We've got police bomb squads asking for a heavy remote-controlled disposal robot: one that runs on wheels and tracks, with a single long arm that can grip a suspect bag and carry it away. The small ones they own can't lift enough or reach far enough. We'd build about 12 a year. The squads look after their kit in their own vehicle workshops with hand tools and a welder, so wearing parts have to come out without us.

It has to lift 20 kg with the gripper at least 2.7 m from the arm's base, straight ahead. It should also work to the sides and behind, pick things up off the floor, and take a bag 250 mm thick, gently or hard as the operator wants. It must go through an 850 mm doorway and up building stairs of 35 degrees, and do 2.5 km/h on the flat. For the van, keep it under 500 kg and, leaving the arm out of it, under 1.8 m long. It works outdoors in rain and dust, so IP54. I want three hours of work from a charge, using the 24 V chargers the squads already have. They'll also want to hang their own tools near the gripper.

On money: I'd like parts and labour under 50,000 euros each, and there's no budget for tooling at this volume. We're a normal special-vehicle builder: machining, sheet and plate work, welding, a couple of printers, coating next door. Our suppliers do castings, mouldings, forgings, extrusions, gears, hydraulics and electronics if you can justify them. Tell me plainly where it falls short.

# The design

**What the load does to a 450 kg vehicle**

The hard case is 20 kg at full stretch. With 33, 17.5 and 31 kg for the three links, the last with its wrist and pincer, arm and load give about 190 kg m about the shoulder, or 1,860 N m.

The whole robot with its load weighs 468 kg, so turning the stretched arm sideways moves the centre of mass 190/468 = 0.41 m off the middle. An 850 mm doorway can't give a half-track of 0.41 m to the tyres' middles with any useful tyre outside it. Full reach is therefore for straight ahead, and side reach has to be limited.

The second case is the stairs: 468 kg on 35 degrees needs 2,630 N of push.

**Sharing the width between tyres and tracks**

Wheels roll easily on the flat. Tracks catch the stair edges that fall between the wheels. I put three axles 555 mm apart, with tyres 390 mm across, and hang a track 20 mm above the floor on each side of a narrow tub.

Tracks outside the wheels would bring the tyres, and so the tipping edge, inward. With the tracks inboard, the half-width reads:
- tub to 153 mm
- track from 158 to 220 mm
- twin tyres from 230 to 375 mm

A single tyre at the inner place would put the tipping edge at 265 mm. The outer twin moves it to 340 mm.

There is no suspension. The tyres have puncture-proof inserts.

**One motor a side**

Each side has a 1.5 kW, 24 V gear motor. It gives 150 N m at 86 rpm, and a 14 to 30 tooth chain stage turns that into 320 N m at 40 rpm. Two sides push with 2 × 320/0.195 = 3,280 N, above the 2,630 N that the stairs need.

The motor's chain pulls 150 N m / 35.7 mm = 4.2 kN, against a 27.5 kN chain. Two more chains link the axles. The track's wheel sits on the motor's shaft, and its cord radius is 195 × 14/30 = 91 mm, so tracks and tyres run at one ground speed.

All chains run inside the sealed tub. The axles are turned from 42CrMo4, 35 mm at the bearings. Half the robot's weight on one outer tyre, 124 mm outside the bearing, bends the axle to about 67 MPa. Each axle is a cartridge with bearings and seal in a flanged housing, held by six screws.

**Lead batteries, low down**

Two sealed 12 V, 140 Ah lead batteries in series suit the squads' chargers and hold 3.4 kWh. Lithium would save much of their 86 kg, but it costs more, and here weight between the axles helps against tipping. The price aim settles it.

**Oil for the arm, and where the pump goes**

The elbow needs 710 N m with 20 kg out. A geared motor like the turret's gives 90 N m, so it would want a further 8:1 stage, carried 1.4 m out on the arm. A 40 mm bore cylinder weighs 4.3 kg and does it directly. So the three pitch joints get bought cylinders at 140 bar, with load-holding valves.

| Joint | Bore | Needed | Available there |
|---|---|---|---|
| Shoulder, stretched level | 50 mm | 1,860 N m | 4,110 N m |
| Shoulder, top of travel, forearm level | 50 mm | 1,110 N m | 1,970 N m |
| Elbow, shortest lever | 40 mm | 710 N m | 1,080 N m |
| Wrist pitch, shortest lever | 32 mm | 330 N m | 690 N m |

A pump in the hull would send oil through the turning joint. I put pump, tank and valves on the turret instead, so only power, CAN and video cross, through a slip ring. The turret can then turn without a stop.

**Turning the arm**

A bolted crossed roller bearing carries the turret. At 1,860 N m its most loaded inner screw sees 4 × 1,860/(12 × 0.139) = 4.5 kN. A 90 N m gear motor drives it through 20 and 100 teeth, rated at 400 N m. That turns the fully stretched arm on a side slope of about 12 degrees (400/1,860). Beyond that the arm must be drawn in first. The pinion's second bearing sits in the milled deck, so the deck's own bores set the gear centres.

**Links from plate**

With 12 a year and no tooling, castings are out. Links and pedestal are laser-cut steel plate, folded where needed and welded, with turned bosses bored afterwards. If the boom's two 3 mm S355 sides alone carried the full moment, less the 36 mm pin hole, they would see about 115 MPa.

Side loads on the jaws twist the boom, so the belly's openings have wide radii or round ends. The hull's sheet is 5052 aluminium, laser-cut, bent and TIG welded; its milled deck is 6061 and screwed on. Pivots are 30 mm stainless pins in oil-soaked bronze bushes, with shims to suit each welded fork.

**A grip that is gentle or hard**

Two jaws of stainless plate are worked by one 40 mm cylinder, which is also the wrist's rotating barrel. Oil reaches it through a still collar, so the wrist can roll endlessly. A reducing valve sets 8 to 120 bar. At 120 bar the rod pulls 10.5 kN, and with the jaws nearly shut the linkage makes that 1.5 kN at each tip; at 8 bar it is 0.1 kN. On a 250 mm bag the links stand steeper, and both figures about double. A drilled rail beside the wrist takes the squads' own tools.

**Cables and hoses**

Power units stand on the left shelf of the hull; signals, and the right motor's driver, on the right. One cable trunk runs up the boom's right side to a junction box at the elbow. Hoses run inside the first two links, tied to waisted tongues, with slack at each pivot; the wrist's two hang outside in wide loops. A stop button cuts two contactors in series. The brakes then close and the valves centre, while radio and cameras stay alive.

**Building and mending it**

The tub is welded and coated, then takes axle cartridges, motors, chains, tracks and wheels, and last the electrics and batteries. Deck, slewing drive and pedestal go together on the bench and are lowered on as one. The arm is pinned from the shoulder outward.

For service, the sloping cover comes off for the batteries; the rear one slides forward to come out. Jack screws and shims take up the motor chains, and another jack screw slides each track's idler.

**Check against the brief**

- Doorway 850 mm: met, 750 mm over the tyres; the wrist's hose loops stand out about as far.
- Length 1.8 m without the arm: met, 1,578 mm from front tyres to the tracks' rear ends.
- Mass 500 kg: met. The link masses sum to 448 kg.
- Speed 2.5 km/h: met, 2.9 km/h on the flat with the arm carried low ahead. With the arm high, and less than 30 degrees of lean left, the controller holds it to 1.8 km/h or less.
- 20 kg at 2.7 m ahead: met. The grip point reaches 3.04 m, and the robot then has about 34 degrees of lean before it tips, over its side.
- Sides and rear: to be tested, with less reach; I estimate 2.0 m at most with 20 kg. Between 122 and 178 degrees to the right the boom must stay 25 degrees up, clear of the aerial.
- Floor pick-up: met ahead, with the pincer tilted down. Held level, its axis stops about 160 mm up. In the aerial's zone the mast's height decides it: a 1,205 mm mast would hold the boom 40 degrees up, and the jaws 260 mm off the floor. The mast ends at 1,115 mm, so the boom can dip to 25 degrees and still pass some 30 mm over the aerial. The elbow is then 1,135 + 591 - 100 = 1,626 mm up, and forearm and pincer hang 660 + 1,027 = 1,687 mm below it. So the jaws reach the floor there too, 1.3 m out, with 61 mm to spare. The radio's range with this mast is to be tested.
- Bag of 250 mm: met, 300 mm between the tips. Whether the least grip on it, 0.2 kN, is gentle enough is to be tested.
- Stairs of 35 degrees: the torque is there; grip and balance are to be tested.
- IP54: to be tested.
- Three hours: to be tested. The batteries' nominal capacity would allow a mean draw of 1.1 kW, but emptied in three hours they give only about three quarters of it, so some 0.85 kW. The mean draw over a typical job has to be worked out against that.
- 24 V charging: met for lead-battery chargers of up to 12 A, with an adapter lead that comes with each robot. One end has the socket's three-pin plug, its drive-inhibit pin tied to minus; on the other the workshop fits the mate to its chargers' connector. At 12 A a full charge takes at least 12 hours (140/12), as the current tapers toward the end. The charging line is fused at 15 A, so the squads must be asked what their chargers give.
- Squads' own tools: met for clamping, with three M8 threads; recoil is to be tested. The tool's mass comes off the 20 kg, because the controller doesn't count it.
- Squads' own repairs: to be tested. Track wheels need a puller.
- 50,000 euros: not costed; bought parts and hours have to be added up before release. Lead batteries, bought cylinders and tool-free plate work serve it.

The main weak spot is that only software keeps the arm inside its safe reach. No piece stops a stretched arm from swinging sideways and tipping the robot. The lift cylinder's pressure sensor is a second guard, but it acts through the same controls. A cut-out wired apart from the controller must stop the turret and the arm before the robot can tip; it may cost some side reach. It must still let the arm be drawn in, or someone has to walk up to the bomb to free the robot.

Turning on the spot is the next. At a friction of 0.7 the end tyres resist with 0.7 × 3,060 N × 0.555 m = 1,190 N m. The motors give 990 N m at their rating, which is too little, and 1,260 at peak, which leaves 6% before the twin tyres' own scrubbing. Stronger gear motors, or a middle axle set slightly lower to unload the end tyres, have to be worked out and then tested.

The cut-out is missed so far: what senses the arm's reach, the turret's angle and the slope, and at which values it trips, has to be worked out. The model below doesn't have it, and I won't release the robot without it.

design.py (build123d, millimetres) builds the pieces and their assembly, and ends with product, the parts list, where each made piece names the folder of its shop programs. Its other words: bodies: what moves as one, the first standing still; joins: how the copies of a body hold; joints: a tree, each at 0 in the pose drawn; stops: copies that meet at the end of a range; loops: pins that close a linkage; couples: gears, screws, belts and cables; rolls: how it runs on the floor; order: each copy with the way it comes from, and how far; show: about six seconds of the product at work; along: threaded on before the wire is fixed; yearly: how many are made in a year; spec: the ratings, loads, sizes and flows of such a product; drives: what moves each axis; tools: tool points with their payload; harnesses: wires and cables with their ends, holds and runs, cut to length; tolerances: datums, sizes and fits that matter, by piece. Part 1 of 6:

FILE: design.py
"""Wheel-and-track bomb disposal robot: six twin wheels, two inboard tracks, a turret and a hydraulic arm with a pincer."""
import math
import re
from collections import defaultdict

from build123d import *


# Stock plate, and the brake's inner radius for it
T1, T2, T3, T5, T6, T8, T10, T13 = 1.21, 2.28, 3.04, 4.76, 6.35, 7.94, 9.53, 12.7
BEND_R, BEND_K = {T2: 3, T3: 4, T5: 6.5, T6: 10}, 0.43
WELD_GAP = 0.2

# ISO metric threads: coarse pitch and clearance hole
PITCH = {3: 0.5, 4: 0.7, 5: 0.8, 6: 1, 8: 1.25, 10: 1.5, 12: 1.75}
TAP_DRILL = {3: 2.5, 4: 3.3, 5: 4.2, 6: 5, 8: 6.8, 10: 8.5, 12: 10.2}
CLEAR = {3: 3.4, 4: 4.5, 5: 5.5, 6: 6.6, 8: 9, 10: 11, 12: 13.5}
STUD_D, STUD_PITCH, STUD_HOLE, STUD_L = 16, 1.5, 16.4, 12  # M16 x 1.5 panel thread of cameras, lamps and sockets
BULKHEAD_L = 26  # ISO 8434-1 bulkhead neck M16 x 1.5: 15 or more stay free for the hose's nut
# DIN 471 circlips by shaft: groove diameter, groove width, thickness, lug height
CIRCLIP = {12: (11.5, 1.1, 1, 3.3), 16: (15.2, 1.1, 1, 3.7), 20: (19, 1.3, 1.2, 4), 35: (33, 1.6, 1.5, 5.6)}
# DIN 6885 keys by shaft: width, height, depth in the shaft, depth in the hub
KEY = {16: (5, 5, 3, 2.3), 20: (6, 6, 3.5, 2.8), 35: (10, 8, 5, 3.3)}

DOWEL_D, DOWEL_L, DOWEL_DEPTH, WASHER_T = 6, 16, 8.5, 1.6  # ISO 8734; ISO 7089 M8

# Hull. The robot faces -y; its own left is +x.
HULL_W, NOSE_Y, TAIL_Y = 450, -705, 796
BELLY_Z, NOSE_Z, DECK_Z, DECK_Y = 85, 345, 505, -50
TUB_W, SHELF_Z = 306, 308  # the tub between the tracks, and the shelves over them
LIP_Z, GRILLE_D, GRILLE = 262, 7, [(x, z) for x in range(161, 214, 13) for z in range(158, 224, 13)]
HEEL_Y, DEPARTURE = 728, 40  # behind this the floor rises, so that the tail clears ramps and stairs
FRONT_Y, BACK_Y, FLOOR_Z = NOSE_Y + T5 + T6, TAIL_Y - T6, BELLY_Z + T6
TUB_IN, SIDE_IN, SHELF_TOP = TUB_W / 2 - T10, HULL_W / 2 - T5, SHELF_Z + T6
TAIL_Z = BELLY_Z + (BACK_Y - HEEL_Y) * math.tan(math.radians(DEPARTURE))
SLOPE = math.degrees(math.atan2(DECK_Z - NOSE_Z, DECK_Y - NOSE_Y))
COVER_L, GASKET_T, GASKET_GAP = 672, 2.5, 1.6
COVER_RIB, COVER_RIB_X, CROSS_RIB_L, CROSS_RIB_AT = (580, 25), 202, 310, 628
COVER_SCREWS = [(23.5, 142), (650, 195)]  # up the slope, and to each side
LIP_SCREWS = [(x, 295) for x in (-171, -57, 57, 171)]
COVER_LAMP = (612, 176)
RECESS_W, RECESS_Z, RECESS_Y = 256, (108, 255), -650
DRIVE_CAMERA_AT, RANGER_AT, NOSE_LAMPS = (0, 218), (0, 168), [(-101, 228), (-73, 228)]
TOW_Z, TOW_SCREWS = 128, [(x, z) for x in (-60, 60) for z in (-10, 10)]
RAIL_W, RAIL_H, COVER_RAIL_H, DECK_SINK, BRIDGE_T, BRIDGE_H = 30, 20, 12, 18, 10, 15
DECK_RAILS, DECK_SCREWS = (-33, 205, 630), (-202, -170, 170, 202)
GUTTER_Y, GUTTER_RAIL = -57.5, (-54.5, -14.5)  # under the seam of cover and deck
DECK_POCKETS, POCKET_DEPTH, POCKET_R = [*((x - 65, x + 65, -5, 180) for x in (-140, 0, 140)), (-90, 205, 655, 778)], 8, 12
BATTERY, BATTERY_Y, BATTERY_PLAY, POLE = (173, 341, 281), (-286, 60), 3, (50, 141)  # the cases are sold within 2 of these sizes
BATTERY_TOP, BATTERIES_Y, CHAIN_GUARD_X = FLOOR_Z + BATTERY[2], sum(BATTERY_Y) / 2, BATTERY[0] / 2 + BATTERY_PLAY
CHAIN_GUARD_L, CHAIN_GUARD_LIP, EAR_X, EARS = 680, 24, 161, (-290, 0, 290)
BUS_PITCH, BUS_W, BUS_SLOT = BATTERY_Y[1] - BATTERY_Y[0] - 2 * POLE[1], 25, 5
TERMINAL_COVER, TERMINAL_WALL, TERMINAL_POST, TERMINAL_SCREWS = (-70, 104, -59, 53), 2.4, 41, [(-20, -14), (20, -14)]
POST_FUSE_STUD, POST_FUSE_TAP, LEAD_CLIP_D, LEAD_CLIP_AT = (29, 0, 15), (29, 30, 7), 14, (202, -135)
STRAP_Y, STRAP_TOP, STRAP_SCREWS = (-183, 165), 442, [(-27, 408), (27, 428)]
STRAP_SLOTS, BRIDGES = range(92, 173, 16), [(-590, 298), (448, 296), (600, 298)]
SHELF_X, FOOT_T = 177, 4
# Units on the shelves: y, length, width, height
FUSE, FUSE_BOX, RADIO, DRIVER = (55, 120, 40, 26), (515, 180, 74, 24), (366, 170, 74, 44), (712, 124, 76, 30)
CONTACTORS, INCLINOMETER = [(275, 84, 56, 62), (363, 84, 56, 62)], (250, 56, 44, 24)
BOARD, BOARD_HOLES, BOARD_Y, STANDOFF = (130, 72, 1.6), [(x, y) for x in (-60, 60) for y in (-31, 31)], 55, 10
HATCH, HATCH_RIM, HATCH_Y, PANEL_Z = (370, 135), 22, 440, 398  # the openings in belly and tail
HATCH_SCREWS = [(k * (HATCH[0] + HATCH_RIM) / 6, s * (HATCH[1] + HATCH_RIM) / 2) for k in (-3, -1, 1, 3) for s in (-1, 1)]
ISOLATOR_AT, STOP_AT, SWITCH_HOLE = (-278, 385), (690, 450), 22.4  # in the left side, where the tyres shield them
DRAIN_AT = (120, 0)  # in the belly hatch, which is the tub's sump
VENTS, VENT_D = [(278, 358), (55, 448)], 63  # inlet and outlet for the batteries' gas, 19 cm2 each by EN 62485
FUSE_HATCH, FUSE_HATCH_RIM, FUSE_HATCH_AT = (170, 62), 16, (515, 443)
FUSE_HATCH_SCREWS = [(k * FUSE_HATCH[0] / 2, s * (FUSE_HATCH[1] + FUSE_HATCH_RIM) / 2) for k in (-1, 0, 1) for s in (-1, 1)]
CHARGE_AT, TETHER_AT, REAR_CAMERA_AT = (-115, 40), (125, 5), (165, 45)  # on the tail panel, seen from behind

# Running gear. Sizes along an axle are measured from the robot's middle.
TYRE_D, TYRE_W, TYRE_KNOBS, RIM_D, RIM_LIP, RIM_W = 390, 70, 36, 254, 278, 40.5 / 2  # tyre 2.50-10 on a rim 1.60 x 10 (ISO 4249-3)
RIM_BENDS, RIM_WINDOW, RIM_WINDOWS, SPACER_WINDOW = (8, 4), 25, (200, 15), 14
RIM_BOLTS, WHEEL_WASHER = (216, 5, 36), (10.5, 25, 4)  # the washer is DIN 7349
AXLE_Z, AXLE_D, AXLE_ENDS, DRIVE_ENDS = TYRE_D / 2, 35, (97, 303), (30, 220)
CHAIN_PITCH, CHAIN_ROLLER, CHAIN_INNER, CHAIN_W, CHAIN_H, TOOTH_W = 15.875, 10.16, 9.65, 16.6, 14.7, 9.1  # ISO 606 10B-1
AXLE_PITCH, SHOE = 555, (70, 10)  # just under 35 pitches: floating shoes take up the chains' slack
AXLES = {"front": -AXLE_PITCH, "middle": 0, "rear": AXLE_PITCH}
AXLE_TEETH, MOTOR_TEETH, MOTOR_LINKS, MOTOR_CENTRES, CHAIN_ROWS = 30, 14, 44, 169.8, (107, 129)
MOTOR_Y, MOTOR_FEET = AXLE_PITCH + MOTOR_CENTRES, [(x, z) for x in (19, 75) for z in (-24, 24)]
MOTOR_HALF, MOTOR_THREAD, HOLLOW_SHAFT, JACK_BAR, JACK_X, JACK_STEP = 52, 30, (50, 28, 91), (20, 72), 47, (CHAIN_ROWS[1] - 15, 12, 5)
MOTOR_SLIDE = 10  # all of it lies behind a new chain's place, and takes up 2.8% of wear
JACK_Y = MOTOR_Y - MOTOR_HALF - T1 - JACK_BAR[0] / 2
SPROCKET_X, AXLE_BEARING, AXLE_BEARINGS, AXLE_SEAL = 102, (35, 72, 17), (143, 208), (45, 72, 8)
BORE_CLIP = (75, 2.65, 2.5)  # DIN 472 72: groove diameter, groove width, thickness
AXLE_COLLAR, DRIVE_COLLAR, COLLAR_L = AXLE_BEARINGS[1] + AXLE_BEARING[2], AXLE_BEARINGS[0] + AXLE_BEARING[2], 15
HOUSING_D, HOUSING_PCD, HOUSING_FLANGE, HOUSING_SLOT = 82, 102, 10, 7
DRIVE_FLANGE, DRIVE_SCREWS = 132, [(y, s * z) for y, z in ((-26, 47), (0, 52), (26, 47)) for s in (-1, 1)]
AXLE_FLANGE, ECCENTRIC_D, ECCENTRIC_HOLE, SPROCKET_NECK = 120, 42, 8.2, AXLE_BEARINGS[0] - 7
HUB_X, HUB_FLANGE, HUB_SPIGOT, WHEEL_PCD, WHEEL_SPACER = (AXLE_COLLAR + COLLAR_L, 247, 262, 345), 124, 60, 100, 69
AXLE_KEY_L, HUB_KEY_L = 36, 56
AXLE_KEYS, DRIVE_KEYS = {122: AXLE_KEY_L, 271: HUB_KEY_L}, {122: AXLE_KEY_L, 195: AXLE_KEY_L, 61: HUB_KEY_L}  # length by place
TRACK_X, TRACK_W, TRACK_T, TRACK_LUG, TRACK_CLEAR, TRACK_RIB = 189, 62, 8, 8, 20, 12
TRACK_GUIDE = (18, 26, 18)  # height, foot and tip of the guide lugs, which reach 12 up the rollers' flanks
TRACK_TEETH, TRACK_RIBS, TRACK_WHEEL_W, TRACK_HUB = 18, 88, 40, (DRIVE_COLLAR + COLLAR_L, 215)
TRACK_RECESS, TRACK_WINDOW, TRACK_PULLER_PCD = 132, 44, 146
CORD_R = AXLE_Z * MOTOR_TEETH / AXLE_TEETH  # the track's wheel turns with the motor's sprocket, so its cords run as fast as the tyres roll
TRACK_R = CORD_R - TRACK_T / 2
ROLLERS = [(y, TRACK_CLEAR + TRACK_LUG + TRACK_T + TRACK_R) for y in (-180, 135, 430)]
IDLER, IDLER_SLIDE, IDLER_PLATE, JACK_BLOCK, JACK_BLOCK_Y, TRACK_JACK_X = (-376, AXLE_Z), 24, (120, 64), (40, 16, 14), -292, TUB_W / 2 + 7
ROLLER_BEARING, ROLLER_BEARINGS, ROLLER_SCREWS = (20, 42, 12), (171, 195), [(y, z) for y in (-36, 36) for z in (-20, 20)]
ROLLER_WINDOW, ROLLER_WINDOW_PCD, STUB_D = 42, 100, 25

# Turret. Its frame has x forward, y to its left, z from the floor.
TURRET_Y, TURRET_ANGLE = 430, 4
RING, RING_SPLIT, RING_PCD, RING_SCREWS = (115, 240, 28), 178, (139, 217), 12
MODULE, GEAR_TEETH, PINION_TEETH, BACKLASH, GEAR_Z, PINION_Z = 2.5, 100, 20, 0.25, (463, 487), (438, 460, 488)
SLEW_Y, SLEW_SLEEVE, SLEW_PCD = TURRET_Y - MODULE * (GEAR_TEETH + PINION_TEETH) / 2, 50, 70
GEAR_RECESS, SLEW_PILOT, SLEW_CHEEK = (220, 15), 50, (40, 64, -48, 18)
SLEW_POSTS, SLEW_DOWELS = [(x, y) for x in (-52, 52) for y in (-36, 6)], [(-52, -15), (52, -15)]
REGISTER, RING_SEAT, SPACER_SEAT, PINION_SEAT = 1.5, (RING_SPLIT + 12, RING[1] + 0.06), (98, 164), (9, 34, 10)  # milled seats
RING_Z, PINION_BEARING_Z = DECK_Z - REGISTER, DECK_Z - T13 + PINION_SEAT[0] - ROLLER_BEARING[2]
SLIP_RING, SLIP_NECK, SLIP_SCREWS, STAY_Y = (90, 140), (27, 37), [(36, 0), (0, 36), (0, -36)], 75
PLATE_Z = DECK_Z + RING[2] + T6
PLATE_TOP = PLATE_Z + T13
PED_W, PED_FRONT, PED_BACK, PED_TOP_X = 284, 170, -215, 100
SKIRT_Z, BAND_Z, PED_TOP, NOTCH_Z, NOTCH_W = 509, 556, 950, 815, 68
BAND_SCREWS, BAND_DROP = (-90, -45, 0, 45, 90), 22
FLANK_SCREWS, FLANK_PLUG_AT, FLANK_PLUG_D = [(68 + 10 * k, 202 + 55 * k) for k in range(3)], (28, 100), 25  # on the right side: forward, and up from the band
HOOD_FOOT, HOOD_L, HOOD_LEAN = (-86, 956), 160, 10
BAY_X, BAY_TOP, BAY_LID, BAY_RIM = -143, 940, (132, 164), 14  # the valve board's sealed bay
BAY_SCREWS = [(k * 42, s * (BAY_LID[1] - BAY_RIM) / 2) for k in (-1, 0, 1) for s in (-1, 1)]
BAY_GLAND_X, BAY_GLANDS = -196, {"valves": -60, "supply": -30, "bus": 0, "pump": 30, "pressure": 60}
PUMP_AT, PUMP_PAD, PUMP_SCREWS, TANK_D, TANK_END = (-125, 790), 63, [(-12, 56), (12, 56)], 124, 255
BANK_X, BANK, BANK_SCREWS = -150, (90, 180, 90), [(-30, -78), (30, 78)]
VALVE_BOARD_AT, CABLE_HOLE, SIDE_GLANDS, GLAND_HEIGHT = (-130, 0), (-28, 48), (-161, -116), 922
DOOR_SCREWS = [(s * y, z) for y, z in ((120, 590), (104, 712), (88, 834)) for s in (-1, 1)]

# Arm. A link's frame stands on its hinge, x along the link, z toward its top.
SHOULDER_Z, BOOM_RISE, BOOM_NECK, CRANK, JIB_L, HAND_L = 1135, 862, 568, 16, 660, 460
BOOM_ANGLE, ELBOW_BEND, HAND_BEND, TRAVEL, SHOULDER_UP = 42, 50, 49, 110, 32
HAND_UP, JIB_TOP_GAP = 35, 18
SHROUD_W, SHROUD_WRAP, LOCK_ANGLE, LOCK_HOLE = 90, 85, HAND_BEND / 2, 9
LINK_H, HAND_H, HINGE_DROP, HINGE_GAP, NOSE_R = 160, 140, 35, 3, 31
LINK_W, PIVOT_D, BUSH, BOSS = 156, 30, (38, 20, 46, 4), (54, 18)
PIVOT_LEAD, PIVOT_SHIM = 8, (42, 1)  # the shims are DIN 988, chosen to suit each welded fork
FORK_IN = LINK_W / 2 + PIVOT_SHIM[1] + BUSH[3] + 0.1  # half the room between the jib's sides, and between the pedestal's ears
LINK_IN, JIB_OUT = LINK_W / 2 - T3, FORK_IN + T3
SIDE_LEAN = math.degrees(math.atan2(PED_W / 2 - T6 - FORK_IN, PED_TOP - BAND_Z))
FRONT_LEAN = math.degrees(math.atan2(PED_FRONT - PED_TOP_X, PED_TOP - BAND_Z))
TUBE_D, TUBE_WALL, EYE_PIN, EYE_W, LUG_GAP, ACCESS_D = 50, 5, 20, 25, 26, 36
LUG_FACES = (LUG_GAP / 2 + T8, -LUG_GAP / 2)
LEVER = 107  # from a hinge to its cylinder's rod pin
LEVER_X, LEVER_Z = LEVER * math.sin(math.radians(TRAVEL / 2)), -LEVER * math.cos(math.radians(TRAVEL / 2))
LIFT_FOOT, LIFT_LEVER, LIFT_ANGLE, LIFT_TUBE = (30, 590), 150, -17, 300
ELBOW_FOOT, HAND_FOOT = 445, 415  # a cylinder's foot pin lies so far behind its hinge
# Cylinders: bore, rod, stroke, closed length
LIFT_CYLINDER, ELBOW_CYLINDER, HAND_CYLINDER = (50, 25, 250, 425), (40, 22, 180, 355), (32, 18, 180, 325)
SENSOR_T, SENSOR_PCD = 11, 46
BELLY_START, BELLY_WINDOW, NECK_WINDOW = 330, (690, 790), (-500, -330)
BELLY_WINDOW_W, BELLY_WINDOW_R, NECK_WINDOW_W = 100, 30, 116  # the boom's twist passes round these windows, so their corners are wide
BELLY_MOUTH = (110, 110)  # depth and width of the round mouth at each end, which leads the twist into the sides
TIE_Y, EAR_TIE, BOOM_TIES, NECK_TIE = 45, (-62, 984), [(150, 35), (620, 20)], (-250, -15)
JIB_TIES, HAND_TIE = [(195, 10), (420, -12)], (125, 15)
BOOM_CLIPS, NECK_CLIP, JIB_CLIPS = [(260, 0), (540, 0), (820, 0)], (-280, -60), [(480, -19)]
BRACKET_SCREWS = [(205, -106), (75, 15), (300, 12), (390, -105)]
OUTRIGGER_X, YOKE_Y, YOKE_W, YOKE_Z, YOKE_H, YOKE_D, YOKE_STUD = 8, -160, 72, -92, 145, 42, 44
JUNCTION_AT, JUNCTION = (225, -61), (180, 64, 32)
JAW_VALVE_AT, UNION_AT = (355, -5), (490, -5)
GUARD_X, GUARD_Z, GUARD_OUT, GUARD_D, GUARD_R, SIDE_RAIL = (165, 385), 20, 48, 10, 25, (190, 35, 20)
SIDE_RAIL_AT, SIDE_RAIL_SCREWS = (290, -5), (-70, 70)
HAND_SCREWS, HAND_TOP_SCREW, HAND_VENTS = [(185, -85), (255, -50), (275, -85)], (14, 63), [(335, z) for z in (-70, -48, -26)]

# The controller's envelope. From the joint sensors and the links' masses it works out the whole robot's centre of mass, always with the rated load
# in the jaws, and from that the tipping angle: the lean that takes it over the nearest edge of support, less the tilt on the inclinometer.
LINK_MASSES = {"hull": (304, 88, 248), "turret": (63, -45, 694), "boom": (33, 670, -45), "jib": (17.5, 300, -44), "hand": (31, 435, -29)}  # kg; centre along, and up
SUPPORT = (HUB_X[2] + 3 * T3 + WHEEL_SPACER, AXLE_PITCH)  # the middle of the outer tyres, and the end axles
TIP_MARGIN = 10  # no move may leave a smaller tipping angle; 4.5 degrees remain with 30 kg in the jaws
SPEED_CHART = {TIP_MARGIN: 0.2, 15: 0.35, 20: 0.5, 30: 0.7, 35: 0.82}  # the most m/s from each tipping angle on: a dead stop has half the energy that tips it
OVERLOAD = 1.1  # past this share of the rated load the arm only comes in or down
MAST_ZONE, MAST_BOOM = (-178, -122), 25  # between these turret angles, from straight ahead, the boom stays so steep, clear of the aerial

# Wrist and pincer. Their frame stands on the hand's end face, z outward, x toward the hand's top.
BLOCK_L, BLOCK_SCREW_Z, BLOCK_TOP_Y, BLOCK_SIDE_X, BLOCK_CABLES = 80, (-20, -45), 57, 35, [(54, 36), (-54, -36)]
BLOCK_CABLE_D, TONGUE_HOLE, BLOCK_PLAY = 17, 12, 1.5
WRIST_BEARING, WRIST_BEARINGS, WRIST_SEAL = (40, 68, 19), (-77, -28), (50, 68, 8)
MOUNT_L, MOUNT_PCD, ROLL_PCD, ROLL_SHAFT, SPINDLE_END, SPINDLE_SEAT = 26, 86, 50, 16, -90, -38
FLANGE_Z, FLANGE_PCD, FLANGE_PILOT, FLANGE_SINK = (2, 16), 80, 50, (14.5, 8.5)
BARREL_D, JOURNAL_D, COLLAR_D, COLLAR_Z, BARREL_END = 102, 70, 108, 70, 198
JAW_BORE, JAW_ROD, BORE_FLOOR, GLAND_Z, PISTON_L, PISTON_STOP, TOMMY_D = 40, 22, 80, 178, 18, 8.8, 5
OIL_Z, UNION_RINGS, RING_GROOVE, ROD_SEAL = (86, 172), (76, 96, 162, 182), 2.45, (22, 30, 5)
UNION_PLAY, UNION_GROOVE, GUIDE_RINGS, GUIDE, PORT_RELIEF = 0.1, 2.2, (105, 190), (5.6, 1.5), (11, 0.6)
PORT_SEAT, BARREL_PLUGS, BARREL_PLUG_Z, TOOL_SCREW_Y = (10, 1.5), (-30, 30), 38, 50
COLLAR_FLAT, STRAP_FLAT, STRAP_Z, HOLDER_Z, HOLDER_T, HOLDER_Y, CAMERA_X = 49, 52, (114, 150), 112, 24, 16, 79
COLLAR_VALVE_SCREWS, HOLDER_GRIP, HOLDER_R, HOLDER_SINK = [(-14, OIL_Z[0]), (14, OIL_Z[0]), (0, 120)], 32, 28, 10
SIDE_CAMERA_Z, SIDE_CAMERA_SCREWS, SMALL_LENS_D = (136, 186), [(-14, 146), (14, 146)], 18
STRAP_DOWELS = (80, 184)
CROSSHEAD_L, CROSSHEAD_T, CROSSHEAD_PCD, FORK_Y, FORK_W, FORK_R = 38, 64, 55, 61, 23.4, 7
JAW_Z, JAW_Y, JAW_L, JAW_PIN, JAW_ANGLE, JAW_OPEN = BARREL_END + CROSSHEAD_L / 2, 90, 350, 16, 6, 24
JAW_T, LINK_PIN_AT, LINK_PIN, JAW_LINK, JAW_LINK_T = 2 * T6 + T10, (176, -69), 12, 119, 9.2
JAW_TEETH = range(258, 339, 8)  # they keep round and wide work from being squeezed out
LINK_LAP, CLEVIS_R, CLEVIS_TAIL, CLEVIS_SLOT, ROD_THREAD, ROD_THREAD_L, ROD_L = 76, 22, 36, 15, 14, 18, 152

# Mast
MAST_AT, MAST_D, MAST_TOP, SOCKET_H, SOCKET_DEPTH, SOCKET_PCD, SOCKET_KNOBS = (-176, 738), 30, 1115, 195, 95, 74, (118, 175)  # so low that the jaws reach the floor with the boom over the aerial
MAST_WALL, AERIAL_GLAND_AT = 3, (-110, 770)

# Bought units
MOTOR_KEY_L, SLEW_MOTOR_L, ROLL_MOTOR_L, ROLL_KEY_Z, RING_SINK, CROWN_WHEEL = 45, 270, 205, -65, 8.6, (84, 14)
SLEW_FACE = DECK_Z - T13 - SLEW_SLEEVE - T10
STAY_Z = SLEW_FACE - SLEW_SLEEVE
LIFT_PORTS, ARM_PORTS, PORT_PITCH = (190, -44, 0), (60, 0, 42), 20
PUMP_FACE, PUMP_STUDS, BANK_SECTIONS, POST_H, TERMINAL_DEPTH = 57, (-55, -25), (-48, -16, 16, 48), 8, 16
# Terminals of the shelf units: x, y, thread, height of the post
FUSE_STUDS = {"in": (0, -28, 8, 6), "out": (0, 28, 8, 6)}
CONTACTOR_STUDS = {"in": (0, -14, 8, 6), "out": (0, 14, 8, 6)}
FUSE_BOX_WAYS = ("in", "slew", "pump", "turret", "right", "left")
FUSE_BOX_STUDS = {way + pole: (x, 24 * k - 60, 6 if k else 8, post) for k, way in enumerate(FUSE_BOX_WAYS) for pole, x, post in (("+", -20, 6), ("-", 18, 34))}
DRIVER_STUDS = {"+": (-16, -36, 6, 6), "-": (16, -36, 6, 6), "U": (0, -10, 6, 6), "V": (0, 12, 6, 6), "W": (0, 34, 6, 6)}
CAMERA_L, LENS_D, SPOT_L, EYEBALL_R, UNION_L, JAW_VALVE_PORT = 52, 32, 40, 27, 28, (60, 10)
CLIP_D, CLIP_T, SHELF_FRONT, REAR_CAMERA_L, PRESSURE_SENSOR_L = 9, 1.6, -77, 22, 36
ISOLATOR_BACK, ISOLATOR_STUDS, LIFT_TAP = 33, (14, -14), (LIFT_PORTS[0] + 25, LIFT_PORTS[1] + 2, 19)
COLLAR_PORTS = [((0, -88, 68), (0, -0.64, -0.77)), ((0, STRAP_FLAT + UNION_L, OIL_Z[1]), (0, 1, 0))]  # where each hose ends, and its way out

# The boards' Micro-Fit 3.0 headers: place, and the nets from pin 1 on
VALVE_COILS = [f"{valve}_{way}" for valve in ("LIFT", "ELBOW", "HAND", "JAW") for way in "AB"]
MAIN_SOCKETS = {
    "J1": ((-49, -26), "BAT GND"), "J2": ((-40, 27), "+24V +24V STOP_A STOP_B"), "J3": ((-16, 27), "STOP_A STOP_B COIL_A COIL_B"),
    "J4": ((10, 27), "+24V +24V +24V GND NOSE NOSE RANGE -"), "J5": ((36, 27), "+24V +24V DECK DECK"), "J6": ((-22, -26), "+24V CANH VIDEO_P GND CANL VIDEO_N"),
    "J7": ((36, -26), "CANH CANH CANH CANL CANL CANL"), "J8": ((6, -26), "+24V CANH VIDEO_P GND CANL VIDEO_N"), "J9": ((50, 8), "+24V CANH GND CANL"),
    "J10": ((52, -11), "+24V_SW OPEN_A OPEN_B INHIBIT GND GND")}
VALVE_SOCKETS = {
    "J1": ((-46, -26), "BAT CANH VIDEO_P GND CANL VIDEO_N"), "J2": ((-20, -26), "+24V_SW +24V_SW GND GND"),
    "J3": ((-4, 27), " ".join(["+24V_OIL", *VALVE_COILS[::2], "+24V_OIL", *VALVE_COILS[1::2]])), "J4": ((-28, 27), "+24V_OIL CANH PUMP CANL"),
    "J5": ((24, 27), "+5V ANGLE GND -"), "J6": ((14, -26), "+24V_ARM +24V CANH VIDEO_P GND GND CANL VIDEO_N"), "J7": ((-45, 27), "+5V PRESSURE GND -")}


# ---------------------------------------------------------------- features

X, Y, Z = Vector(1, 0, 0), Vector(0, 1, 0), Vector(0, 0, 1)
CUT = Mode.SUBTRACT


def sin(angle):
    return math.sin(math.radians(angle))


def cos(angle):
    return math.cos(math.radians(angle))


def tan(angle):
    return math.tan(math.radians(angle))


def polar(radius, angle, centre=(0, 0)):
    return centre[0] + radius * cos(angle), centre[1] + radius * sin(angle)


def bolt_circle(diameter, count, start=0, centre=(0, 0)):
    return [polar(diameter / 2, start + 360 * k / count, centre) for k in range(count)]


def frame(origin, z, x=None):
    return Plane(origin=origin, x_dir=x, z_dir=z).location


def outline(corners):
    """A face through corners (x, y), or (x, y, radius) where one is rounded."""
    points, ends = [Vector(c[0], c[1]) for c in corners], []
    if sum(a.cross(b).Z for a, b in zip(points, points[1:] + points[:1])) < 0:
        points, corners = points[::-1], corners[::-1]
    for k, corner in enumerate(corners):
        here = points[k]
        back, on = (points[k - 1] - here).normalized(), (points[(k + 1) % len(points)] - here).normalized()
        half, radius = back.get_angle(on) / 2, corner[2] if len(corner) > 2 else 0
        if radius:
            crown = here + (back + on).normalized() * (radius / sin(half) - radius)
            ends.append((here + back * (radius / tan(half)), crown, here + on * (radius / tan(half))))
        else:
            ends.append((here,))
    edges = []
    for this, following in zip(ends, ends[1:] + ends[:1]):
        if len(this) == 3:
            edges.append(Edge.make_three_point_arc(*this))
        if (following[0] - this[-1]).length > 1e-6:
            edges.append(Edge.make_line(this[-1], following[0]))
    return Face(Wire(edges))


def oblong(x0, x1, y0, y1, radius=0):
    return outline([(x0, y0, radius), (x1, y0, radius), (x1, y1, radius), (x0, y1, radius)])


def mirrored(half):
    """Corners on the +x side, and their twins."""
    return half + [(-c[0], *c[1:]) for c in half[::-1]]


def belt_line(wheels):
    """The face that a taut band round circles (x, y, radius) encloses, counter-clockwise."""
    pairs = list(zip(wheels, wheels[1:] + wheels[:1]))
    normals = [math.degrees(math.atan2(b[1] - a[1], b[0] - a[0]) - math.acos((a[2] - b[2]) / math.dist(a[:2], b[:2]))) for a, b in pairs]
    edges = []
    for k, (a, b) in enumerate(pairs):
        wrap = (normals[k] - normals[k - 1]) % 360
        edges.append(Edge.make_three_point_arc(*(polar(a[2], normals[k - 1] + wrap * f, a) for f in (0, 0.5, 1))))
        edges.append(Edge.make_line(polar(a[2], normals[k], a), polar(b[2], normals[k], b)))
    return Face(Wire(edges))


def holes(diameter, points):
    with Locations(*points):
        Circle(diameter / 2, mode=CUT)


def turned(profile, mode=Mode.ADD):
    """Revolves corners (radius, z) about z."""
    revolve(Plane.XZ * outline(profile), Axis.Z, mode=mode)


def block(x0, x1, y0, y1, z0, z1, radius=0, mode=Mode.ADD):
    extrude(Pos(0, 0, z0) * oblong(x0, x1, y0, y1, radius), z1 - z0, dir=Z, mode=mode)


def boss(diameter, at, along, length, mode=Mode.ADD):
    add(Solid.make_cylinder(diameter / 2, length, Plane(origin=at, z_dir=along)), mode=mode)


def hexagon(across, z0, z1, mode=Mode.ADD):
    extrude(Pos(0, 0, z0) * outline(bolt_circle(across / cos(30), 6)), z1 - z0, dir=Z, mode=mode)


def drilled(diameter, at, along, depth):
    """A blind hole with the drill's point."""
    section = Plane.XZ * outline([(0, 0), (diameter / 2, 0), (diameter / 2, depth), (0, depth + diameter / 2 / tan(59))])
    add(frame(at, along) * Solid.revolve(section, 360, Axis.Z), mode=CUT)


def tapped(size, at, along, depth):
    """A blind thread, drilled two pitches deeper."""
    drilled(TAP_DRILL[size], at, along, depth + 2 * PITCH[size])
    boss(size, at, along, depth, CUT)


def reamed(at, along):
    """A dowel's blind hole."""
    drilled(DOWEL_D - 0.2, at, along, DOWEL_DEPTH + 1)
    boss(DOWEL_D, at, along, DOWEL_DEPTH, CUT)


def clip_groove(shaft, z, radius=None):
    """Corners of a circlip's groove that starts at z, for a profile that runs toward +z."""
    radius, (floor, width) = radius or shaft / 2, CIRCLIP[shaft][:2]
    return [(radius, z), (floor / 2, z), (floor / 2, z + width), (radius, z + width)]


def key_seat(shaft, length, place, tight=0):
    """A key's seat on the +x side of a shaft along z, centred on the place."""
    width, (height, depth) = KEY[shaft][0] - tight, KEY[shaft][1:3]
    seat = frame((shaft / 2 - depth, 0, 0), X, Z) * Solid.extrude(oblong(-length / 2, length / 2, -width / 2, width / 2, width / 2), Z * height)
    add(place * seat, mode=CUT)


def keyway(shaft, z0, z1):
    width, _, _, depth = KEY[shaft]
    block(0, shaft / 2 + depth, -width / 2, width / 2, z0, z1, mode=CUT)


def allowance(t, angle):
    return math.radians(abs(angle)) * (BEND_R[t] + BEND_K * t)


def setback(t, angle):
    return (BEND_R[t] + t * (angle > 0)) * tan(abs(angle) / 2)


def deduction(t, angle):
    """By how much a bend shortens the blank, against sizes taken to the corner of the sheet's underside."""
    return 2 * setback(t, angle) - allowance(t, angle)


def folded(blank, t, bends):
    """Bends a blank along lines across x: (x of the corner, angle), upward if positive. It stays flat at x = 0."""
    for side in (1, -1):
        place, start = Location(), 0
        for corner, angle in sorted((b for b in bends if b[0] * side > 0), key=lambda b: abs(b[0])) + [(side * 3000, 0)]:
            end = corner - side * setback(t, angle)
            leg = Solid.extrude((blank & oblong(min(start, end), max(start, end), -3000, 3000)).faces()[0], Z * t)
            add(place * leg)
            if angle:
                centre = Vector(end, 0, t + BEND_R[t] if angle > 0 else -BEND_R[t])
                edge = leg.faces().sort_by(Axis.X)[-1 if side > 0 else 0]
                add(place * Solid.revolve(edge, abs(angle), Axis(centre, Y * (-side * angle))))
                place = place * Pos(centre) * Rot(0, -side * angle, 0) * Pos(-centre - X * side * allowance(t, angle))
                start = end + side * allowance(t, angle)


def gear_face(teeth):
    """Involute teeth of 20 degrees, one of them on +x."""
    pitch_r = MODULE * teeth / 2
    base, root, tip = pitch_r * cos(20), pitch_r - 1.25 * MODULE, pitch_r + MODULE

    def half(radius):
        roll = math.acos(min(base / radius, 1))
        return math.degrees((math.pi * MODULE / 2 - BACKLASH) / 2 / pitch_r + tan(20) - math.radians(20) - math.tan(roll) + roll)

    low, step, edges = max(base, root + 0.3 * MODULE), 360 / teeth, []
    foot = half(low) + math.degrees(0.2 * MODULE / root)
    for a in (k * step for k in range(teeth)):
        for s in (-1, 1):
            edges.append(Edge.make_line(polar(root, a + s * foot), polar(low, a + s * half(low))))
            edges.append(Edge.make_three_point_arc(*(polar(r, a + s * half(r)) for r in (low, (low + tip) / 2, tip))))
        edges.append(Edge.make_three_point_arc(*(polar(tip, a + s * half(tip)) for s in (-1, 0, 1))))
        edges.append(Edge.make_three_point_arc(*(polar(root, a + b) for b in (foot, step / 2, step - foot))))
    return Face(Wire(edges))


def sprocket_radius(teeth):
    return CHAIN_PITCH / 2 / sin(180 / teeth)


def sprocket_face(teeth):
    """Chain teeth, with a roller's seat on +x."""
    radius, seat, step, edges = sprocket_radius(teeth), 0.51 * CHAIN_ROLLER, 360 / teeth, []
    for a in (k * step for k in range(teeth)):
        roller, tip = polar(radius, a), polar(radius + 3.5, a + step / 2)
        edges.append(Edge.make_three_point_arc(*(polar(seat, a + b, roller) for b in (-120, 180, 120))))
        edges.append(Edge.make_line(polar(seat, a + 120, roller), tip))
        edges.append(Edge.make_line(tip, polar(seat, a + step - 120, polar(radius, a + step))))
    return Face(Wire(edges))


def chain_pins(far_teeth, centres, links):
    """The pins of a chain from an axle's sprocket at the origin, which has a seat on +y, round another on +x."""
    r1, r2 = sprocket_radius(AXLE_TEETH), sprocket_radius(far_teeth)
    lean = math.degrees(math.asin((r1 - r2) / centres))
    wrap, pins = far_teeth * (0.5 - lean / 180), []
    run = (links - wrap - AXLE_TEETH * (0.5 + lean / 180)) / 2
    step = centres * cos(lean) / run
    for s in (k + (-lean * AXLE_TEETH / 360) % 1 for k in range(links)):
        if s < run:
            pins.append(polar(s * step, -lean, polar(r1, 90 - lean)))
        elif s < run + wrap:
            pins.append(polar(r2, 90 - lean - (s - run) * 360 / far_teeth, (centres, 0)))
        elif s < 2 * run + wrap:
            pins.append(polar((s - run - wrap) * step, 180 + lean, polar(r2, lean - 90, (centres, 0))))
        else:
            pins.append(polar(r1, 90 - lean + (links - s) * 360 / AXLE_TEETH))
    return pins


def drive_angle():
    """How far a drive shaft's keys stand above the hull's +y, where its sprocket meets the chain."""
    y, z = max(chain_pins(MOTOR_TEETH, MOTOR_CENTRES, MOTOR_LINKS))
    return math.degrees(math.atan2(z, y - MOTOR_CENTRES))


def track_line(out):
    return belt_line([(y, z, TRACK_R + out) for y, z in ((MOTOR_Y, AXLE_Z), IDLER, ROLLERS[0], ROLLERS[-1])])


def clip_centre(line=CLIP_D):
    """Where the line lies in a P-clip, from its screw."""
    return 0, line / 2 + 9.5, line / 2 + 2.2


def drive_screws():
    """In the tub's wall, from a drive shaft with a new chain: the screws of its housing, then that of its stop."""
    return [(y + MOTOR_SLIDE / 2, z) for y, z in DRIVE_SCREWS] + [((MOTOR_SLIDE - DRIVE_FLANGE - ECCENTRIC_D) / 2, 0)]


def feet(unit):
    """Where a shelf unit's two screws stand along the shelf."""
    return [unit[0] + s * (unit[1] / 2 - 7) for s in (-1, 1)]


def slope_z(y, below=0):
    """The height of the sloping cover at y, or of a plane so far below its top."""
    return NOSE_Z + (y - NOSE_Y) * tan(SLOPE) - below / cos(SLOPE)


def neck(x, z, *radius):
    """A point given from the elbow along the boom's neck, in the boom's frame."""
    x, z = x + BOOM_NECK, z - HINGE_DROP
    return BOOM_RISE + x * cos(CRANK) + z * sin(CRANK), LINK_H / 2 - x * sin(CRANK) + z * cos(CRANK), *radius


def pedestal_half(z):
    """Half the room between the pedestal's leaning sides."""
    return PED_W / 2 - T6 - (z - BAND_Z) * tan(SIDE_LEAN)


def link_pin(angle):
    """With the jaws opened by the angle: a link pin's distance ahead of the jaw pivots and from the axis, and the clevis pin's."""
    along = LINK_PIN_AT[0] * cos(angle) - LINK_PIN_AT[1] * sin(angle)
    across = JAW_Y + LINK_PIN_AT[0] * sin(angle) + LINK_PIN_AT[1] * cos(angle)
    return along, across, along - math.sqrt(JAW_LINK ** 2 - across ** 2)


# ---------------------------------------------------------------- hull

def blank_floor():
    """Its x runs toward the tail."""
    with BuildSketch() as blank:
        add(oblong(FRONT_Y, HEEL_Y - deduction(T6, DEPARTURE) + (BACK_Y - HEEL_Y) / cos(DEPARTURE), -TUB_W / 2, TUB_W / 2))
        with Locations((HATCH_Y, 0)):
            RectangleRounded(*HATCH, 12, mode=CUT)
            holes(5, HATCH_SCREWS)
    return blank.face(), T6, [(HEEL_Y, DEPARTURE)]


def make_floor():
    with BuildPart() as floor:
        folded(*blank_floor())
    return floor.part


def make_battery_frame():  # with the front battery out, the rear one slides forward in it
    half_w, half_l = CHAIN_GUARD_X + T2 + 0.3, BATTERY[1] / 2 + BATTERY_PLAY
    with BuildPart() as tray:
        with BuildSketch():
            add(oblong(-half_w - 12, half_w + 12, BATTERY_Y[0] - half_l - 12, BATTERY_Y[1] + half_l + 12, 10))
            add(oblong(-half_w, half_w, BATTERY_Y[0] - half_l, BATTERY_Y[1] + half_l, 5), mode=CUT)
        extrude(amount=T6)
    return tray.part


def blank_chain_guard():
    """Its x runs up from the axles' height. It stands in the battery frame, and its ears lie on the shelf."""
    corner, half = SHELF_TOP + T2 - AXLE_Z, CHAIN_GUARD_L / 2
    out = corner - deduction(T2, 90) - CHAIN_GUARD_X
    with BuildSketch() as blank:
        add(oblong(FLOOR_Z + 1 - AXLE_Z, out + CHAIN_GUARD_X + CHAIN_GUARD_LIP, -half, half, 4))
        for y in EARS:
            add(oblong(corner, out + EAR_X + 10, y - 12, y + 12, 4))
        with Locations(*[(out + EAR_X, y) for y in EARS]):
            SlotOverall(9, CLEAR[5], mode=CUT)
    return blank.face(), T2, [(corner, 90)]


def make_chain_guard():  # walls the batteries off from chains and axles, and keeps them upright
    with BuildPart() as guard:
        folded(*blank_chain_guard())
    return guard.part


def make_tub_wall():
    heel, tail = (HEEL_Y - T6 * tan(DEPARTURE / 2), FLOOR_Z, BEND_R[T6]), (BACK_Y, TAIL_Z + T6 / cos(DEPARTURE))
    with BuildPart() as wall:
        with BuildSketch():
            add(outline([(FRONT_Y, FLOOR_Z), heel, tail, (BACK_Y, SHELF_Z), (FRONT_Y, SHELF_Z)]))
            holes(HOUSING_D + 0.4, [(y, AXLE_Z) for y in AXLES.values()])
            with Locations((MOTOR_Y + MOTOR_SLIDE / 2, AXLE_Z)):
                SlotCenterToCenter(MOTOR_SLIDE, HOUSING_D + 0.4, mode=CUT)
            with Locations((MOTOR_Y, AXLE_Z)):
                holes(8, drive_screws())
            for y in AXLES.values():
                holes(6, bolt_circle(HOUSING_PCD, 6, 30, (y, AXLE_Z)))
            with Locations(IDLER, *ROLLERS):
                holes(6, ROLLER_SCREWS)
        extrude(amount=T10)
    return wall.part


def make_left_shelf():  # carries the power side
    with BuildPart() as shelf:
        with BuildSketch():
            add(oblong(TUB_IN, SIDE_IN, FRONT_Y, BACK_Y))
            holes(5, [(SHELF_X, y) for unit in (FUSE, *CONTACTORS, FUSE_BOX, DRIVER) for y in feet(unit)])
            holes(5, [(EAR_X, BATTERIES_Y + y) for y in EARS] + [LEAD_CLIP_AT])
        extrude(amount=T6)
    return shelf.part


def make_right_shelf():  # carries the signal side
    with BuildPart() as shelf:
        with BuildSketch():
            add(oblong(-SIDE_IN, -TUB_IN, FRONT_Y, BACK_Y))
            add(oblong(-SHELF_X, 7 - TUB_IN, BOARD_Y - BOARD[0] / 2 - 5, BOARD_Y + BOARD[0] / 2 + 5, 5))
            holes(5, [(-EAR_X, BATTERIES_Y + y) for y in EARS])
            holes(5, [(-SHELF_X, y) for unit in (INCLINOMETER, RADIO, DRIVER) for y in feet(unit)])
            holes(3, [(-SHELF_X + y, BOARD_Y + x) for x, y in BOARD_HOLES])
        extrude(amount=T6)
    return shelf.part


def hull_side(services):
    under = T5 + GASKET_GAP
    with BuildPart() as side:
        with BuildSketch():
            add(outline([(FRONT_Y, SHELF_Z), (BACK_Y, SHELF_Z), (BACK_Y, DECK_Z - T13), (GUTTER_Y, DECK_Z - T13),
                         (GUTTER_Y, slope_z(GUTTER_Y, under)), (FRONT_Y, slope_z(FRONT_Y, under))]))
            holes(CLEAR[6], [(y + dy, z) for y in STRAP_Y for dy, z in STRAP_SCREWS])
            if services:
                holes(SWITCH_HOLE, [ISOLATOR_AT, STOP_AT])
                holes(VENT_D + 0.5, VENTS)
                with Locations(FUSE_HATCH_AT):
                    RectangleRounded(*FUSE_HATCH, 12, mode=CUT)
                    holes(5, FUSE_HATCH_SCREWS)
        extrude(amount=T5)
    return side.part


def make_left_side():
    return hull_side(services=True)


def make_right_side():
    return hull_side(services=False)


def make_nose_plate():
    with BuildPart() as nose:
        with BuildSketch():
            add(outline(mirrored([(HULL_W / 2, BELLY_Z, 12), (HULL_W / 2, NOSE_Z - 10)])))
            holes(GRILLE_D, mirrored(GRILLE))
            add(oblong(-RECESS_W / 2, RECESS_W / 2, *RECESS_Z, 5), mode=CUT)
            holes(6, LIP_SCREWS)
        extrude(amount=T6)
    return nose.part


def make_tail_plate():
    with BuildPart() as tail:
        with BuildSketch():
            add(outline(mirrored([(TUB_W / 2, TAIL_Z - 2), (TUB_W / 2, SHELF_Z, 4), (HULL_W / 2, SHELF_Z), (HULL_W / 2, DECK_Z - T13)])))
            with Locations((0, PANEL_Z)):
                RectangleRounded(*HATCH, 12, mode=CUT)
                holes(5, HATCH_SCREWS)
        extrude(amount=T6)
    return tail.part


def blank_recess_panel():
    middle, half = sum(RECESS_Z) / 2, (RECESS_Z[1] - RECESS_Z[0]) / 2 + 13
    end = half + RECESS_Y + T5 - FRONT_Y - deduction(T5, 90)
    with BuildSketch() as blank:
        add(oblong(-end, end, -TUB_IN, TUB_IN))
        holes(STUD_HOLE, [(z - middle, -x) for x, z in (DRIVE_CAMERA_AT, RANGER_AT, *NOSE_LAMPS)])
        holes(CLEAR[6], [(TOW_Z + z - middle, x) for x, z in TOW_SCREWS])
    return blank.face(), T5, [(-half, 90), (half, 90)]


def make_recess_panel():
    with BuildPart() as panel:
        folded(*blank_recess_panel())
    return panel.part


def make_tow_plate():
    with BuildPart() as plate:
        with BuildSketch():
            RectangleRounded(144, 40, 8)
            holes(CLEAR[6], TOW_SCREWS)
        extrude(amount=T8)
    return plate.part


def make_tow_eye():
    with BuildPart() as eye:
        with BuildSketch():
            add(outline(mirrored([(40, 0), (28, 44, 18)])))
            with Locations((0, 22)):
                SlotOverall(38, 20, mode=CUT)
        extrude(amount=T8)
    return eye.part


def rail(size, places, height=COVER_RAIL_H):
    with BuildPart() as bar:
        with BuildSketch():
            Rectangle(2 * SIDE_IN, RAIL_W)
            holes(size, [(x, 0) for x in places])
        extrude(amount=-height)
    return bar.part


def make_deck_rail():
    return rail(8, DECK_SCREWS, RAIL_H)


def make_gutter_rail():  # carries the deck's front edge. Seal welded to the cover's rail, it leads the seam's water out over both sides
    with BuildPart() as bar:
        with BuildSketch():
            add(oblong(-SIDE_IN, SIDE_IN, *GUTTER_RAIL))
            holes(8, [(x, DECK_RAILS[0]) for x in DECK_SCREWS])
        extrude(amount=-RAIL_H)
    return bar.part


def make_front_cover_rail():
    return rail(6, (-COVER_SCREWS[0][1], COVER_SCREWS[0][1]))


def make_rear_cover_rail():
    return rail(6, (-COVER_SCREWS[1][1], COVER_SCREWS[1][1]))


def make_cable_bridge():  # ties the tub's walls and anchors the cables
    with BuildPart() as bridge:
        with BuildSketch():
            Rectangle(2 * TUB_IN, BRIDGE_H)
        extrude(amount=BRIDGE_T / 2, both=True)
    return bridge.part


def make_jack_bar():  # carries the traction motors; its screws push them back to tension their chains
    top, (step, drop, rise) = JACK_BAR[1] / 2, JACK_STEP
    with BuildPart() as bar:
        with BuildSketch():
            # its ends are stepped between the chains' runs: 18 clear of the upper one, which sags toward it, and 11 of the lower
            add(outline(mirrored([(step, -top), (step, rise - top), (TUB_IN, rise - top), (TUB_IN, top - drop), (step, top - drop), (step, top)])))
            holes(8, [(-JACK_X, 0), (JACK_X, 0)])
            holes(CLEAR[8], mirrored(MOTOR_FEET))
        extrude(amount=JACK_BAR[0] / 2, both=True)
    return bar.part


def make_motor_shim():  # drops in over the screws; another is added as the chain wears
    with BuildPart() as shim:
        with BuildSketch():
            add(oblong(-40, 40, -JACK_BAR[1] / 2, JACK_BAR[1] / 2 + 10, 3))
            for x in {JACK_X, *(x for x, _ in MOTOR_FEET)}:
                add(oblong(x - JACK_X - 5, x - JACK_X + 5, -JACK_BAR[1], MOTOR_FEET[1][1] + 5, 4), mode=CUT)
        extrude(amount=T1)
    return shim.part


def make_jack_block():  # for the screw that tensions a track
    length, thick, height = JACK_BLOCK
    with BuildPart() as lump:
        with BuildSketch():
            add(oblong(-length / 2, length / 2, 0, height))
            holes(8, [(0, TRACK_JACK_X - TUB_W / 2)])
        extrude(amount=thick / 2, both=True)
    return lump.part


def hatch_face():
    with BuildSketch() as face:
        RectangleRounded(HATCH[0] + 2 * HATCH_RIM, HATCH[1] + 2 * HATCH_RIM, 10)
        holes(CLEAR[5], HATCH_SCREWS)
    return face.face()


def make_belly_hatch():  # for the motors' chains and the slew motor
    with BuildPart() as hatch:
        with BuildSketch():
            add(hatch_face())
            holes(STUD_HOLE, [DRAIN_AT])
        extrude(amount=T3)
    return hatch.part


def make_tail_panel():  # for the drivers and the motors' brakes
    with BuildPart() as panel:
        with BuildSketch():
            add(hatch_face())
            holes(SWITCH_HOLE, [CHARGE_AT])
            holes(STUD_HOLE, [TETHER_AT, REAR_CAMERA_AT])
        extrude(amount=T3)
    return panel.part


def make_hatch_gasket():
    with BuildPart() as gasket:
        with BuildSketch():
            add(hatch_face())
            RectangleRounded(*HATCH, 12, mode=CUT)
        extrude(amount=GASKET_T)
    return gasket.part


def lid(size, screws, thickness, rim=0):
    """A screwed lid; with a rim, its gasket."""
    with BuildPart() as plate:
        with BuildSketch():
            RectangleRounded(*size, 6)
            holes(CLEAR[5], screws)
            if rim:
                RectangleRounded(size[0] - 2 * rim, size[1] - 2 * rim, 4, mode=CUT)
        extrude(amount=thickness)
    return plate.part


def make_fuse_hatch():
    return lid([size + 2 * FUSE_HATCH_RIM for size in FUSE_HATCH], FUSE_HATCH_SCREWS, T3)


def make_fuse_hatch_gasket():
    return lid([size + 2 * FUSE_HATCH_RIM for size in FUSE_HATCH], FUSE_HATCH_SCREWS, GASKET_T, FUSE_HATCH_RIM)


def deck_face(opening):
    with BuildSketch() as face:
        add(oblong(-HULL_W / 2, HULL_W / 2, DECK_Y, TAIL_Y, 3))
        holes(opening, [(0, TURRET_Y)])
    return face.face()

def make_deck():
    """Its milled seats for the slewing bearing and for the pinion's bearing set the gears' centres."""
    seat, relief, floor = PINION_SEAT
    with BuildPart() as deck:
        with BuildSketch():
            add(deck_face(RING_SEAT[0]))
            holes(8, bolt_circle(RING_PCD[1], RING_SCREWS, 15, (0, TURRET_Y)) + [(x, SLEW_Y + y) for x, y in SLEW_POSTS])
            holes(6, bolt_circle(SOCKET_PCD, 4, 45, MAST_AT))
            holes(STUD_D, [AERIAL_GLAND_AT])
        extrude(amount=T13)
        with Locations(*[(x, y, T13) for x in DECK_SCREWS for y in DECK_RAILS]):
            CounterSinkHole(CLEAR[8] / 2, DECK_SINK / 2, counter_sink_angle=90)
        boss(RING_SEAT[1], (0, TURRET_Y, T13), -Z, REGISTER, CUT)
        boss(ROLLER_BEARING[1], (0, SLEW_Y, 0), Z, seat, CUT)
        boss(relief, (0, SLEW_Y, 0), Z, floor, CUT)
        for x, y in SLEW_DOWELS:
            reamed((x, SLEW_Y + y, 0), Z)
        for pocket in DECK_POCKETS:
            block(*pocket, 0, POCKET_DEPTH, POCKET_R, CUT)
    return deck.part


def blank_cover():
    """Its x runs down the slope from the middle of the cover."""
    bend = SLOPE - 90
    inset = T5 * tan(-bend / 2)
    corner = COVER_L / 2 - inset
    lip = corner - deduction(T5, bend) - inset + NOSE_Z
    with BuildSketch() as blank:
        add(oblong(-COVER_L / 2, lip - LIP_Z, -HULL_W / 2, HULL_W / 2, 3))
        holes(CLEAR[6] + 0.4, [(COVER_L / 2 - up, s * x) for up, x in COVER_SCREWS for s in (-1, 1)] + [(lip - z, x) for x, z in LIP_SCREWS])
        holes(STUD_HOLE, [(COVER_L / 2 - COVER_LAMP[0], s * COVER_LAMP[1]) for s in (-1, 1)])
    return blank.face(), T5, [(corner, bend)]


def make_cover():
    with BuildPart() as cover:
        folded(*blank_cover())
    return cover.part


def cover_rib(length):
    """Keeps the cover's edge down on the gasket."""
    with BuildPart() as rib:
        with BuildSketch():
            add(outline(mirrored([(length / 2 - 30, -COVER_RIB[1]), (length / 2, -8), (length / 2, 0)])))
        extrude(amount=T5)
    return rib.part


def make_cover_rib():
    return cover_rib(COVER_RIB[0])


def make_cover_cross_rib():
    return cover_rib(CROSS_RIB_L)


def make_cover_gasket():
    (front, _), (rear, _) = COVER_SCREWS
    with BuildPart() as gasket:
        with BuildSketch():
            add(oblong(-HULL_W / 2, HULL_W / 2, front - RAIL_W / 2, rear + RAIL_W / 2, 3))
            add(oblong(4 - SIDE_IN, SIDE_IN - 4, front + RAIL_W / 2, rear - RAIL_W / 2, 5), mode=CUT)
            holes(8, [(s * x, up) for up, x in COVER_SCREWS for s in (-1, 1)])
        extrude(amount=GASKET_T)
    return gasket.part


def blank_battery_strap():
    half = SIDE_IN - T1
    rise = half - deduction(T5, 90) - BATTERY_TOP
    with BuildSketch() as blank:
        add(outline(mirrored([(half - 70, -32), (half - 35, -40), (rise + STRAP_TOP, -40, 6), (rise + STRAP_TOP, 40, 6), (half - 35, 40), (half - 70, 14),
                              (84, 14, 6), (72, 4, 6)])))  # cut back from the posts
        holes(5, TERMINAL_SCREWS)
        with Locations(*[(s * (rise + z), y) for y, z in STRAP_SCREWS for s in (-1, 1)]):
            SlotOverall(13, CLEAR[6], mode=CUT)  # the strap is set down on its battery
        with Locations(*[(s * x, 0) for x in STRAP_SLOTS for s in (-1, 1)]):
            SlotOverall(12, 4, rotation=90, mode=CUT)  # for cable ties
    return blank.face(), T5, [(-half, 90), (half, 90)]


def make_battery_strap():
    with BuildPart() as strap:
        folded(*blank_battery_strap())
    return strap.part


def make_strap_shim():  # its gauge is chosen to suit the welded hull
    with BuildPart() as shim:
        with BuildSketch():
            add(belt_line([(y, z, 12) for y, z in STRAP_SCREWS]))
            holes(CLEAR[6] + 0.4, STRAP_SCREWS)
        extrude(amount=T1)
    return shim.part


def make_nut_plate():  # lets the strap be slackened from outside
    with BuildPart() as plate:
        with BuildSketch():
            add(belt_line([(y, z, 8) for y, z in STRAP_SCREWS]))
            holes(6, STRAP_SCREWS)
        extrude(amount=T6)
    return plate.part


def make_bus_bar():  # between the batteries, and between the contactors
    with BuildPart() as bar:
        with BuildSketch():
            RectangleRounded(BUS_PITCH + BUS_SLOT + 20, BUS_W, 4)
            with Locations((-BUS_PITCH / 2, 0), (BUS_PITCH / 2, 0)):
                SlotCenterToCenter(BUS_SLOT, CLEAR[8], mode=CUT)
        extrude(amount=T3)
    return bar.part


def make_terminal_cover():  # over the four posts, the bus bar and the terminal fuse, with a wall between each two voltages
    (x0, x1, y0, y1), wall, low, top = TERMINAL_COVER, TERMINAL_WALL, T5 + 1, T5 + TERMINAL_POST
    posts = [(x, STRAP_Y[0] + y - BATTERIES_Y) for x, y in TERMINAL_SCREWS]
    with BuildPart() as cover:
        block(x0, x1, y0, y1, low, top, 6)
        block(x0 + wall, x1 - wall, y0 + wall, y1 - wall, 0, top - wall, 6 - wall, CUT)
        block(x1 - 12, x1, y0, -12, 0, top - wall, mode=CUT)  # the plus lead leaves here
        block(POLE[0] - 16, x1 - 14, y1 - wall, y1, 0, top - 14, mode=CUT)  # and here the minus lead and the charger's wire
        block(-wall / 2, wall / 2, y0, y1, low, top)
        block(0, POLE[0] + 14, -wall / 2, wall / 2, low, top)
        for x, y in posts:
            block(x - 8, x + 8, y - 8, y0 + wall, top - 12, top, 2)
            boss(14, (x, y, T5), Z, TERMINAL_POST - 12)
            boss(CLEAR[5], (x, y, T5), Z, TERMINAL_POST, CUT)
    return cover.part


def make_mast_socket():  # hollow under the mast's seat
    bore, floor = MAST_D / 2 + 0.15, SOCKET_H - SOCKET_DEPTH
    with BuildPart() as socket:
        turned([(0, floor - 12), (20, floor - 12), (20, 0), (45, 0), (46, 1), (46, 30), (44, 32), (29, 32), (29, SOCKET_H - 4), (25, SOCKET_H),
                (bore + 1, SOCKET_H), (bore, SOCKET_H - 1), (bore, floor), (0, floor)])
        for x, y in bolt_circle(SOCKET_PCD, 4, 45):
            boss(CLEAR[6], (x, y, 0), Z, 32, CUT)
        for z in SOCKET_KNOBS:
            boss(8, (0, 0, z), -Y, 30, CUT)
    return socket.part


def make_mast():
    with BuildPart() as mast:
        with BuildSketch():
            Circle(MAST_D / 2)
            Circle(MAST_D / 2 - MAST_WALL, mode=CUT)
        extrude(amount=MAST_TOP - DECK_Z - SOCKET_H + SOCKET_DEPTH)
    return mast.part


# ---------------------------------------------------------------- running gear

def shaft_profile(inner, collar):
    """Corners of an axle or drive shaft, from its inner end to the end of the collar that the seal runs on."""
    r, seal_r, end = AXLE_D / 2, AXLE_SEAL[0] / 2, collar + COLLAR_L
    return [(0, inner), (r - 1, inner), (r - 0.02, inner + 1), *clip_groove(AXLE_D, SPROCKET_X - CIRCLIP[AXLE_D][1], r - 0.02)[:3], (r, SPROCKET_X), (r, collar), (seal_r, collar),
            (seal_r, end - 2), (seal_r - 1, end), (r - 0.02, end)]


def make_axle():
    (inner, outer), slip = AXLE_ENDS, AXLE_D / 2 - 0.02
    with BuildPart() as axle:
        turned([*shaft_profile(inner, AXLE_COLLAR), (slip, outer - 1), (slip - 1, outer), (0, outer)])
        for z, length in AXLE_KEYS.items():
            key_seat(AXLE_D, length, Pos(0, 0, z))
        tapped(12, (0, 0, outer), -Z, 24)
    return axle.part


def make_drive_shaft():  # from the gearbox's hollow shaft through the motor's sprocket to the track's wheel
    (inner, outer), slip = DRIVE_ENDS, AXLE_D / 2 - 0.02
    with BuildPart() as shaft:
        turned([*shaft_profile(inner, DRIVE_COLLAR), *clip_groove(AXLE_D, TRACK_HUB[1], slip), (slip, outer - 1), (slip - 1, outer), (0, outer)])
        for z, length in DRIVE_KEYS.items():
            key_seat(AXLE_D, length, Pos(0, 0, z))
    return shaft.part


def bearing_housing(collar, flange):
    inner, seat, wall, spigot, end = AXLE_BEARINGS[0], AXLE_BEARING[1] / 2, TUB_W / 2, HOUSING_D / 2, collar + COLLAR_L - 2
    face, rim = wall + HOUSING_FLANGE, flange / 2
    turned([(seat - 4, inner - 3), (spigot - 1, inner - 3), (spigot, inner - 2), (spigot, wall), (rim, wall), (rim, face - 1), (rim - 1, face), (42, face),
            (42, end - 1), (41, end), (seat + 0.5, end), (seat, end - 1), (seat, inner), (seat - 4, inner)])
    boss(BORE_CLIP[0], (0, 0, collar), Z, BORE_CLIP[1], CUT)


def make_axle_housing():  # reaches into the wheel, so that its outer bearing takes 2.3 times the wheel's load
    with BuildPart() as housing:
        bearing_housing(AXLE_COLLAR, AXLE_FLANGE)
        for x, y in bolt_circle(HOUSING_PCD, 6):
            boss(CLEAR[6], (x, y, TUB_W / 2), Z, HOUSING_FLANGE, CUT)
    return housing.part
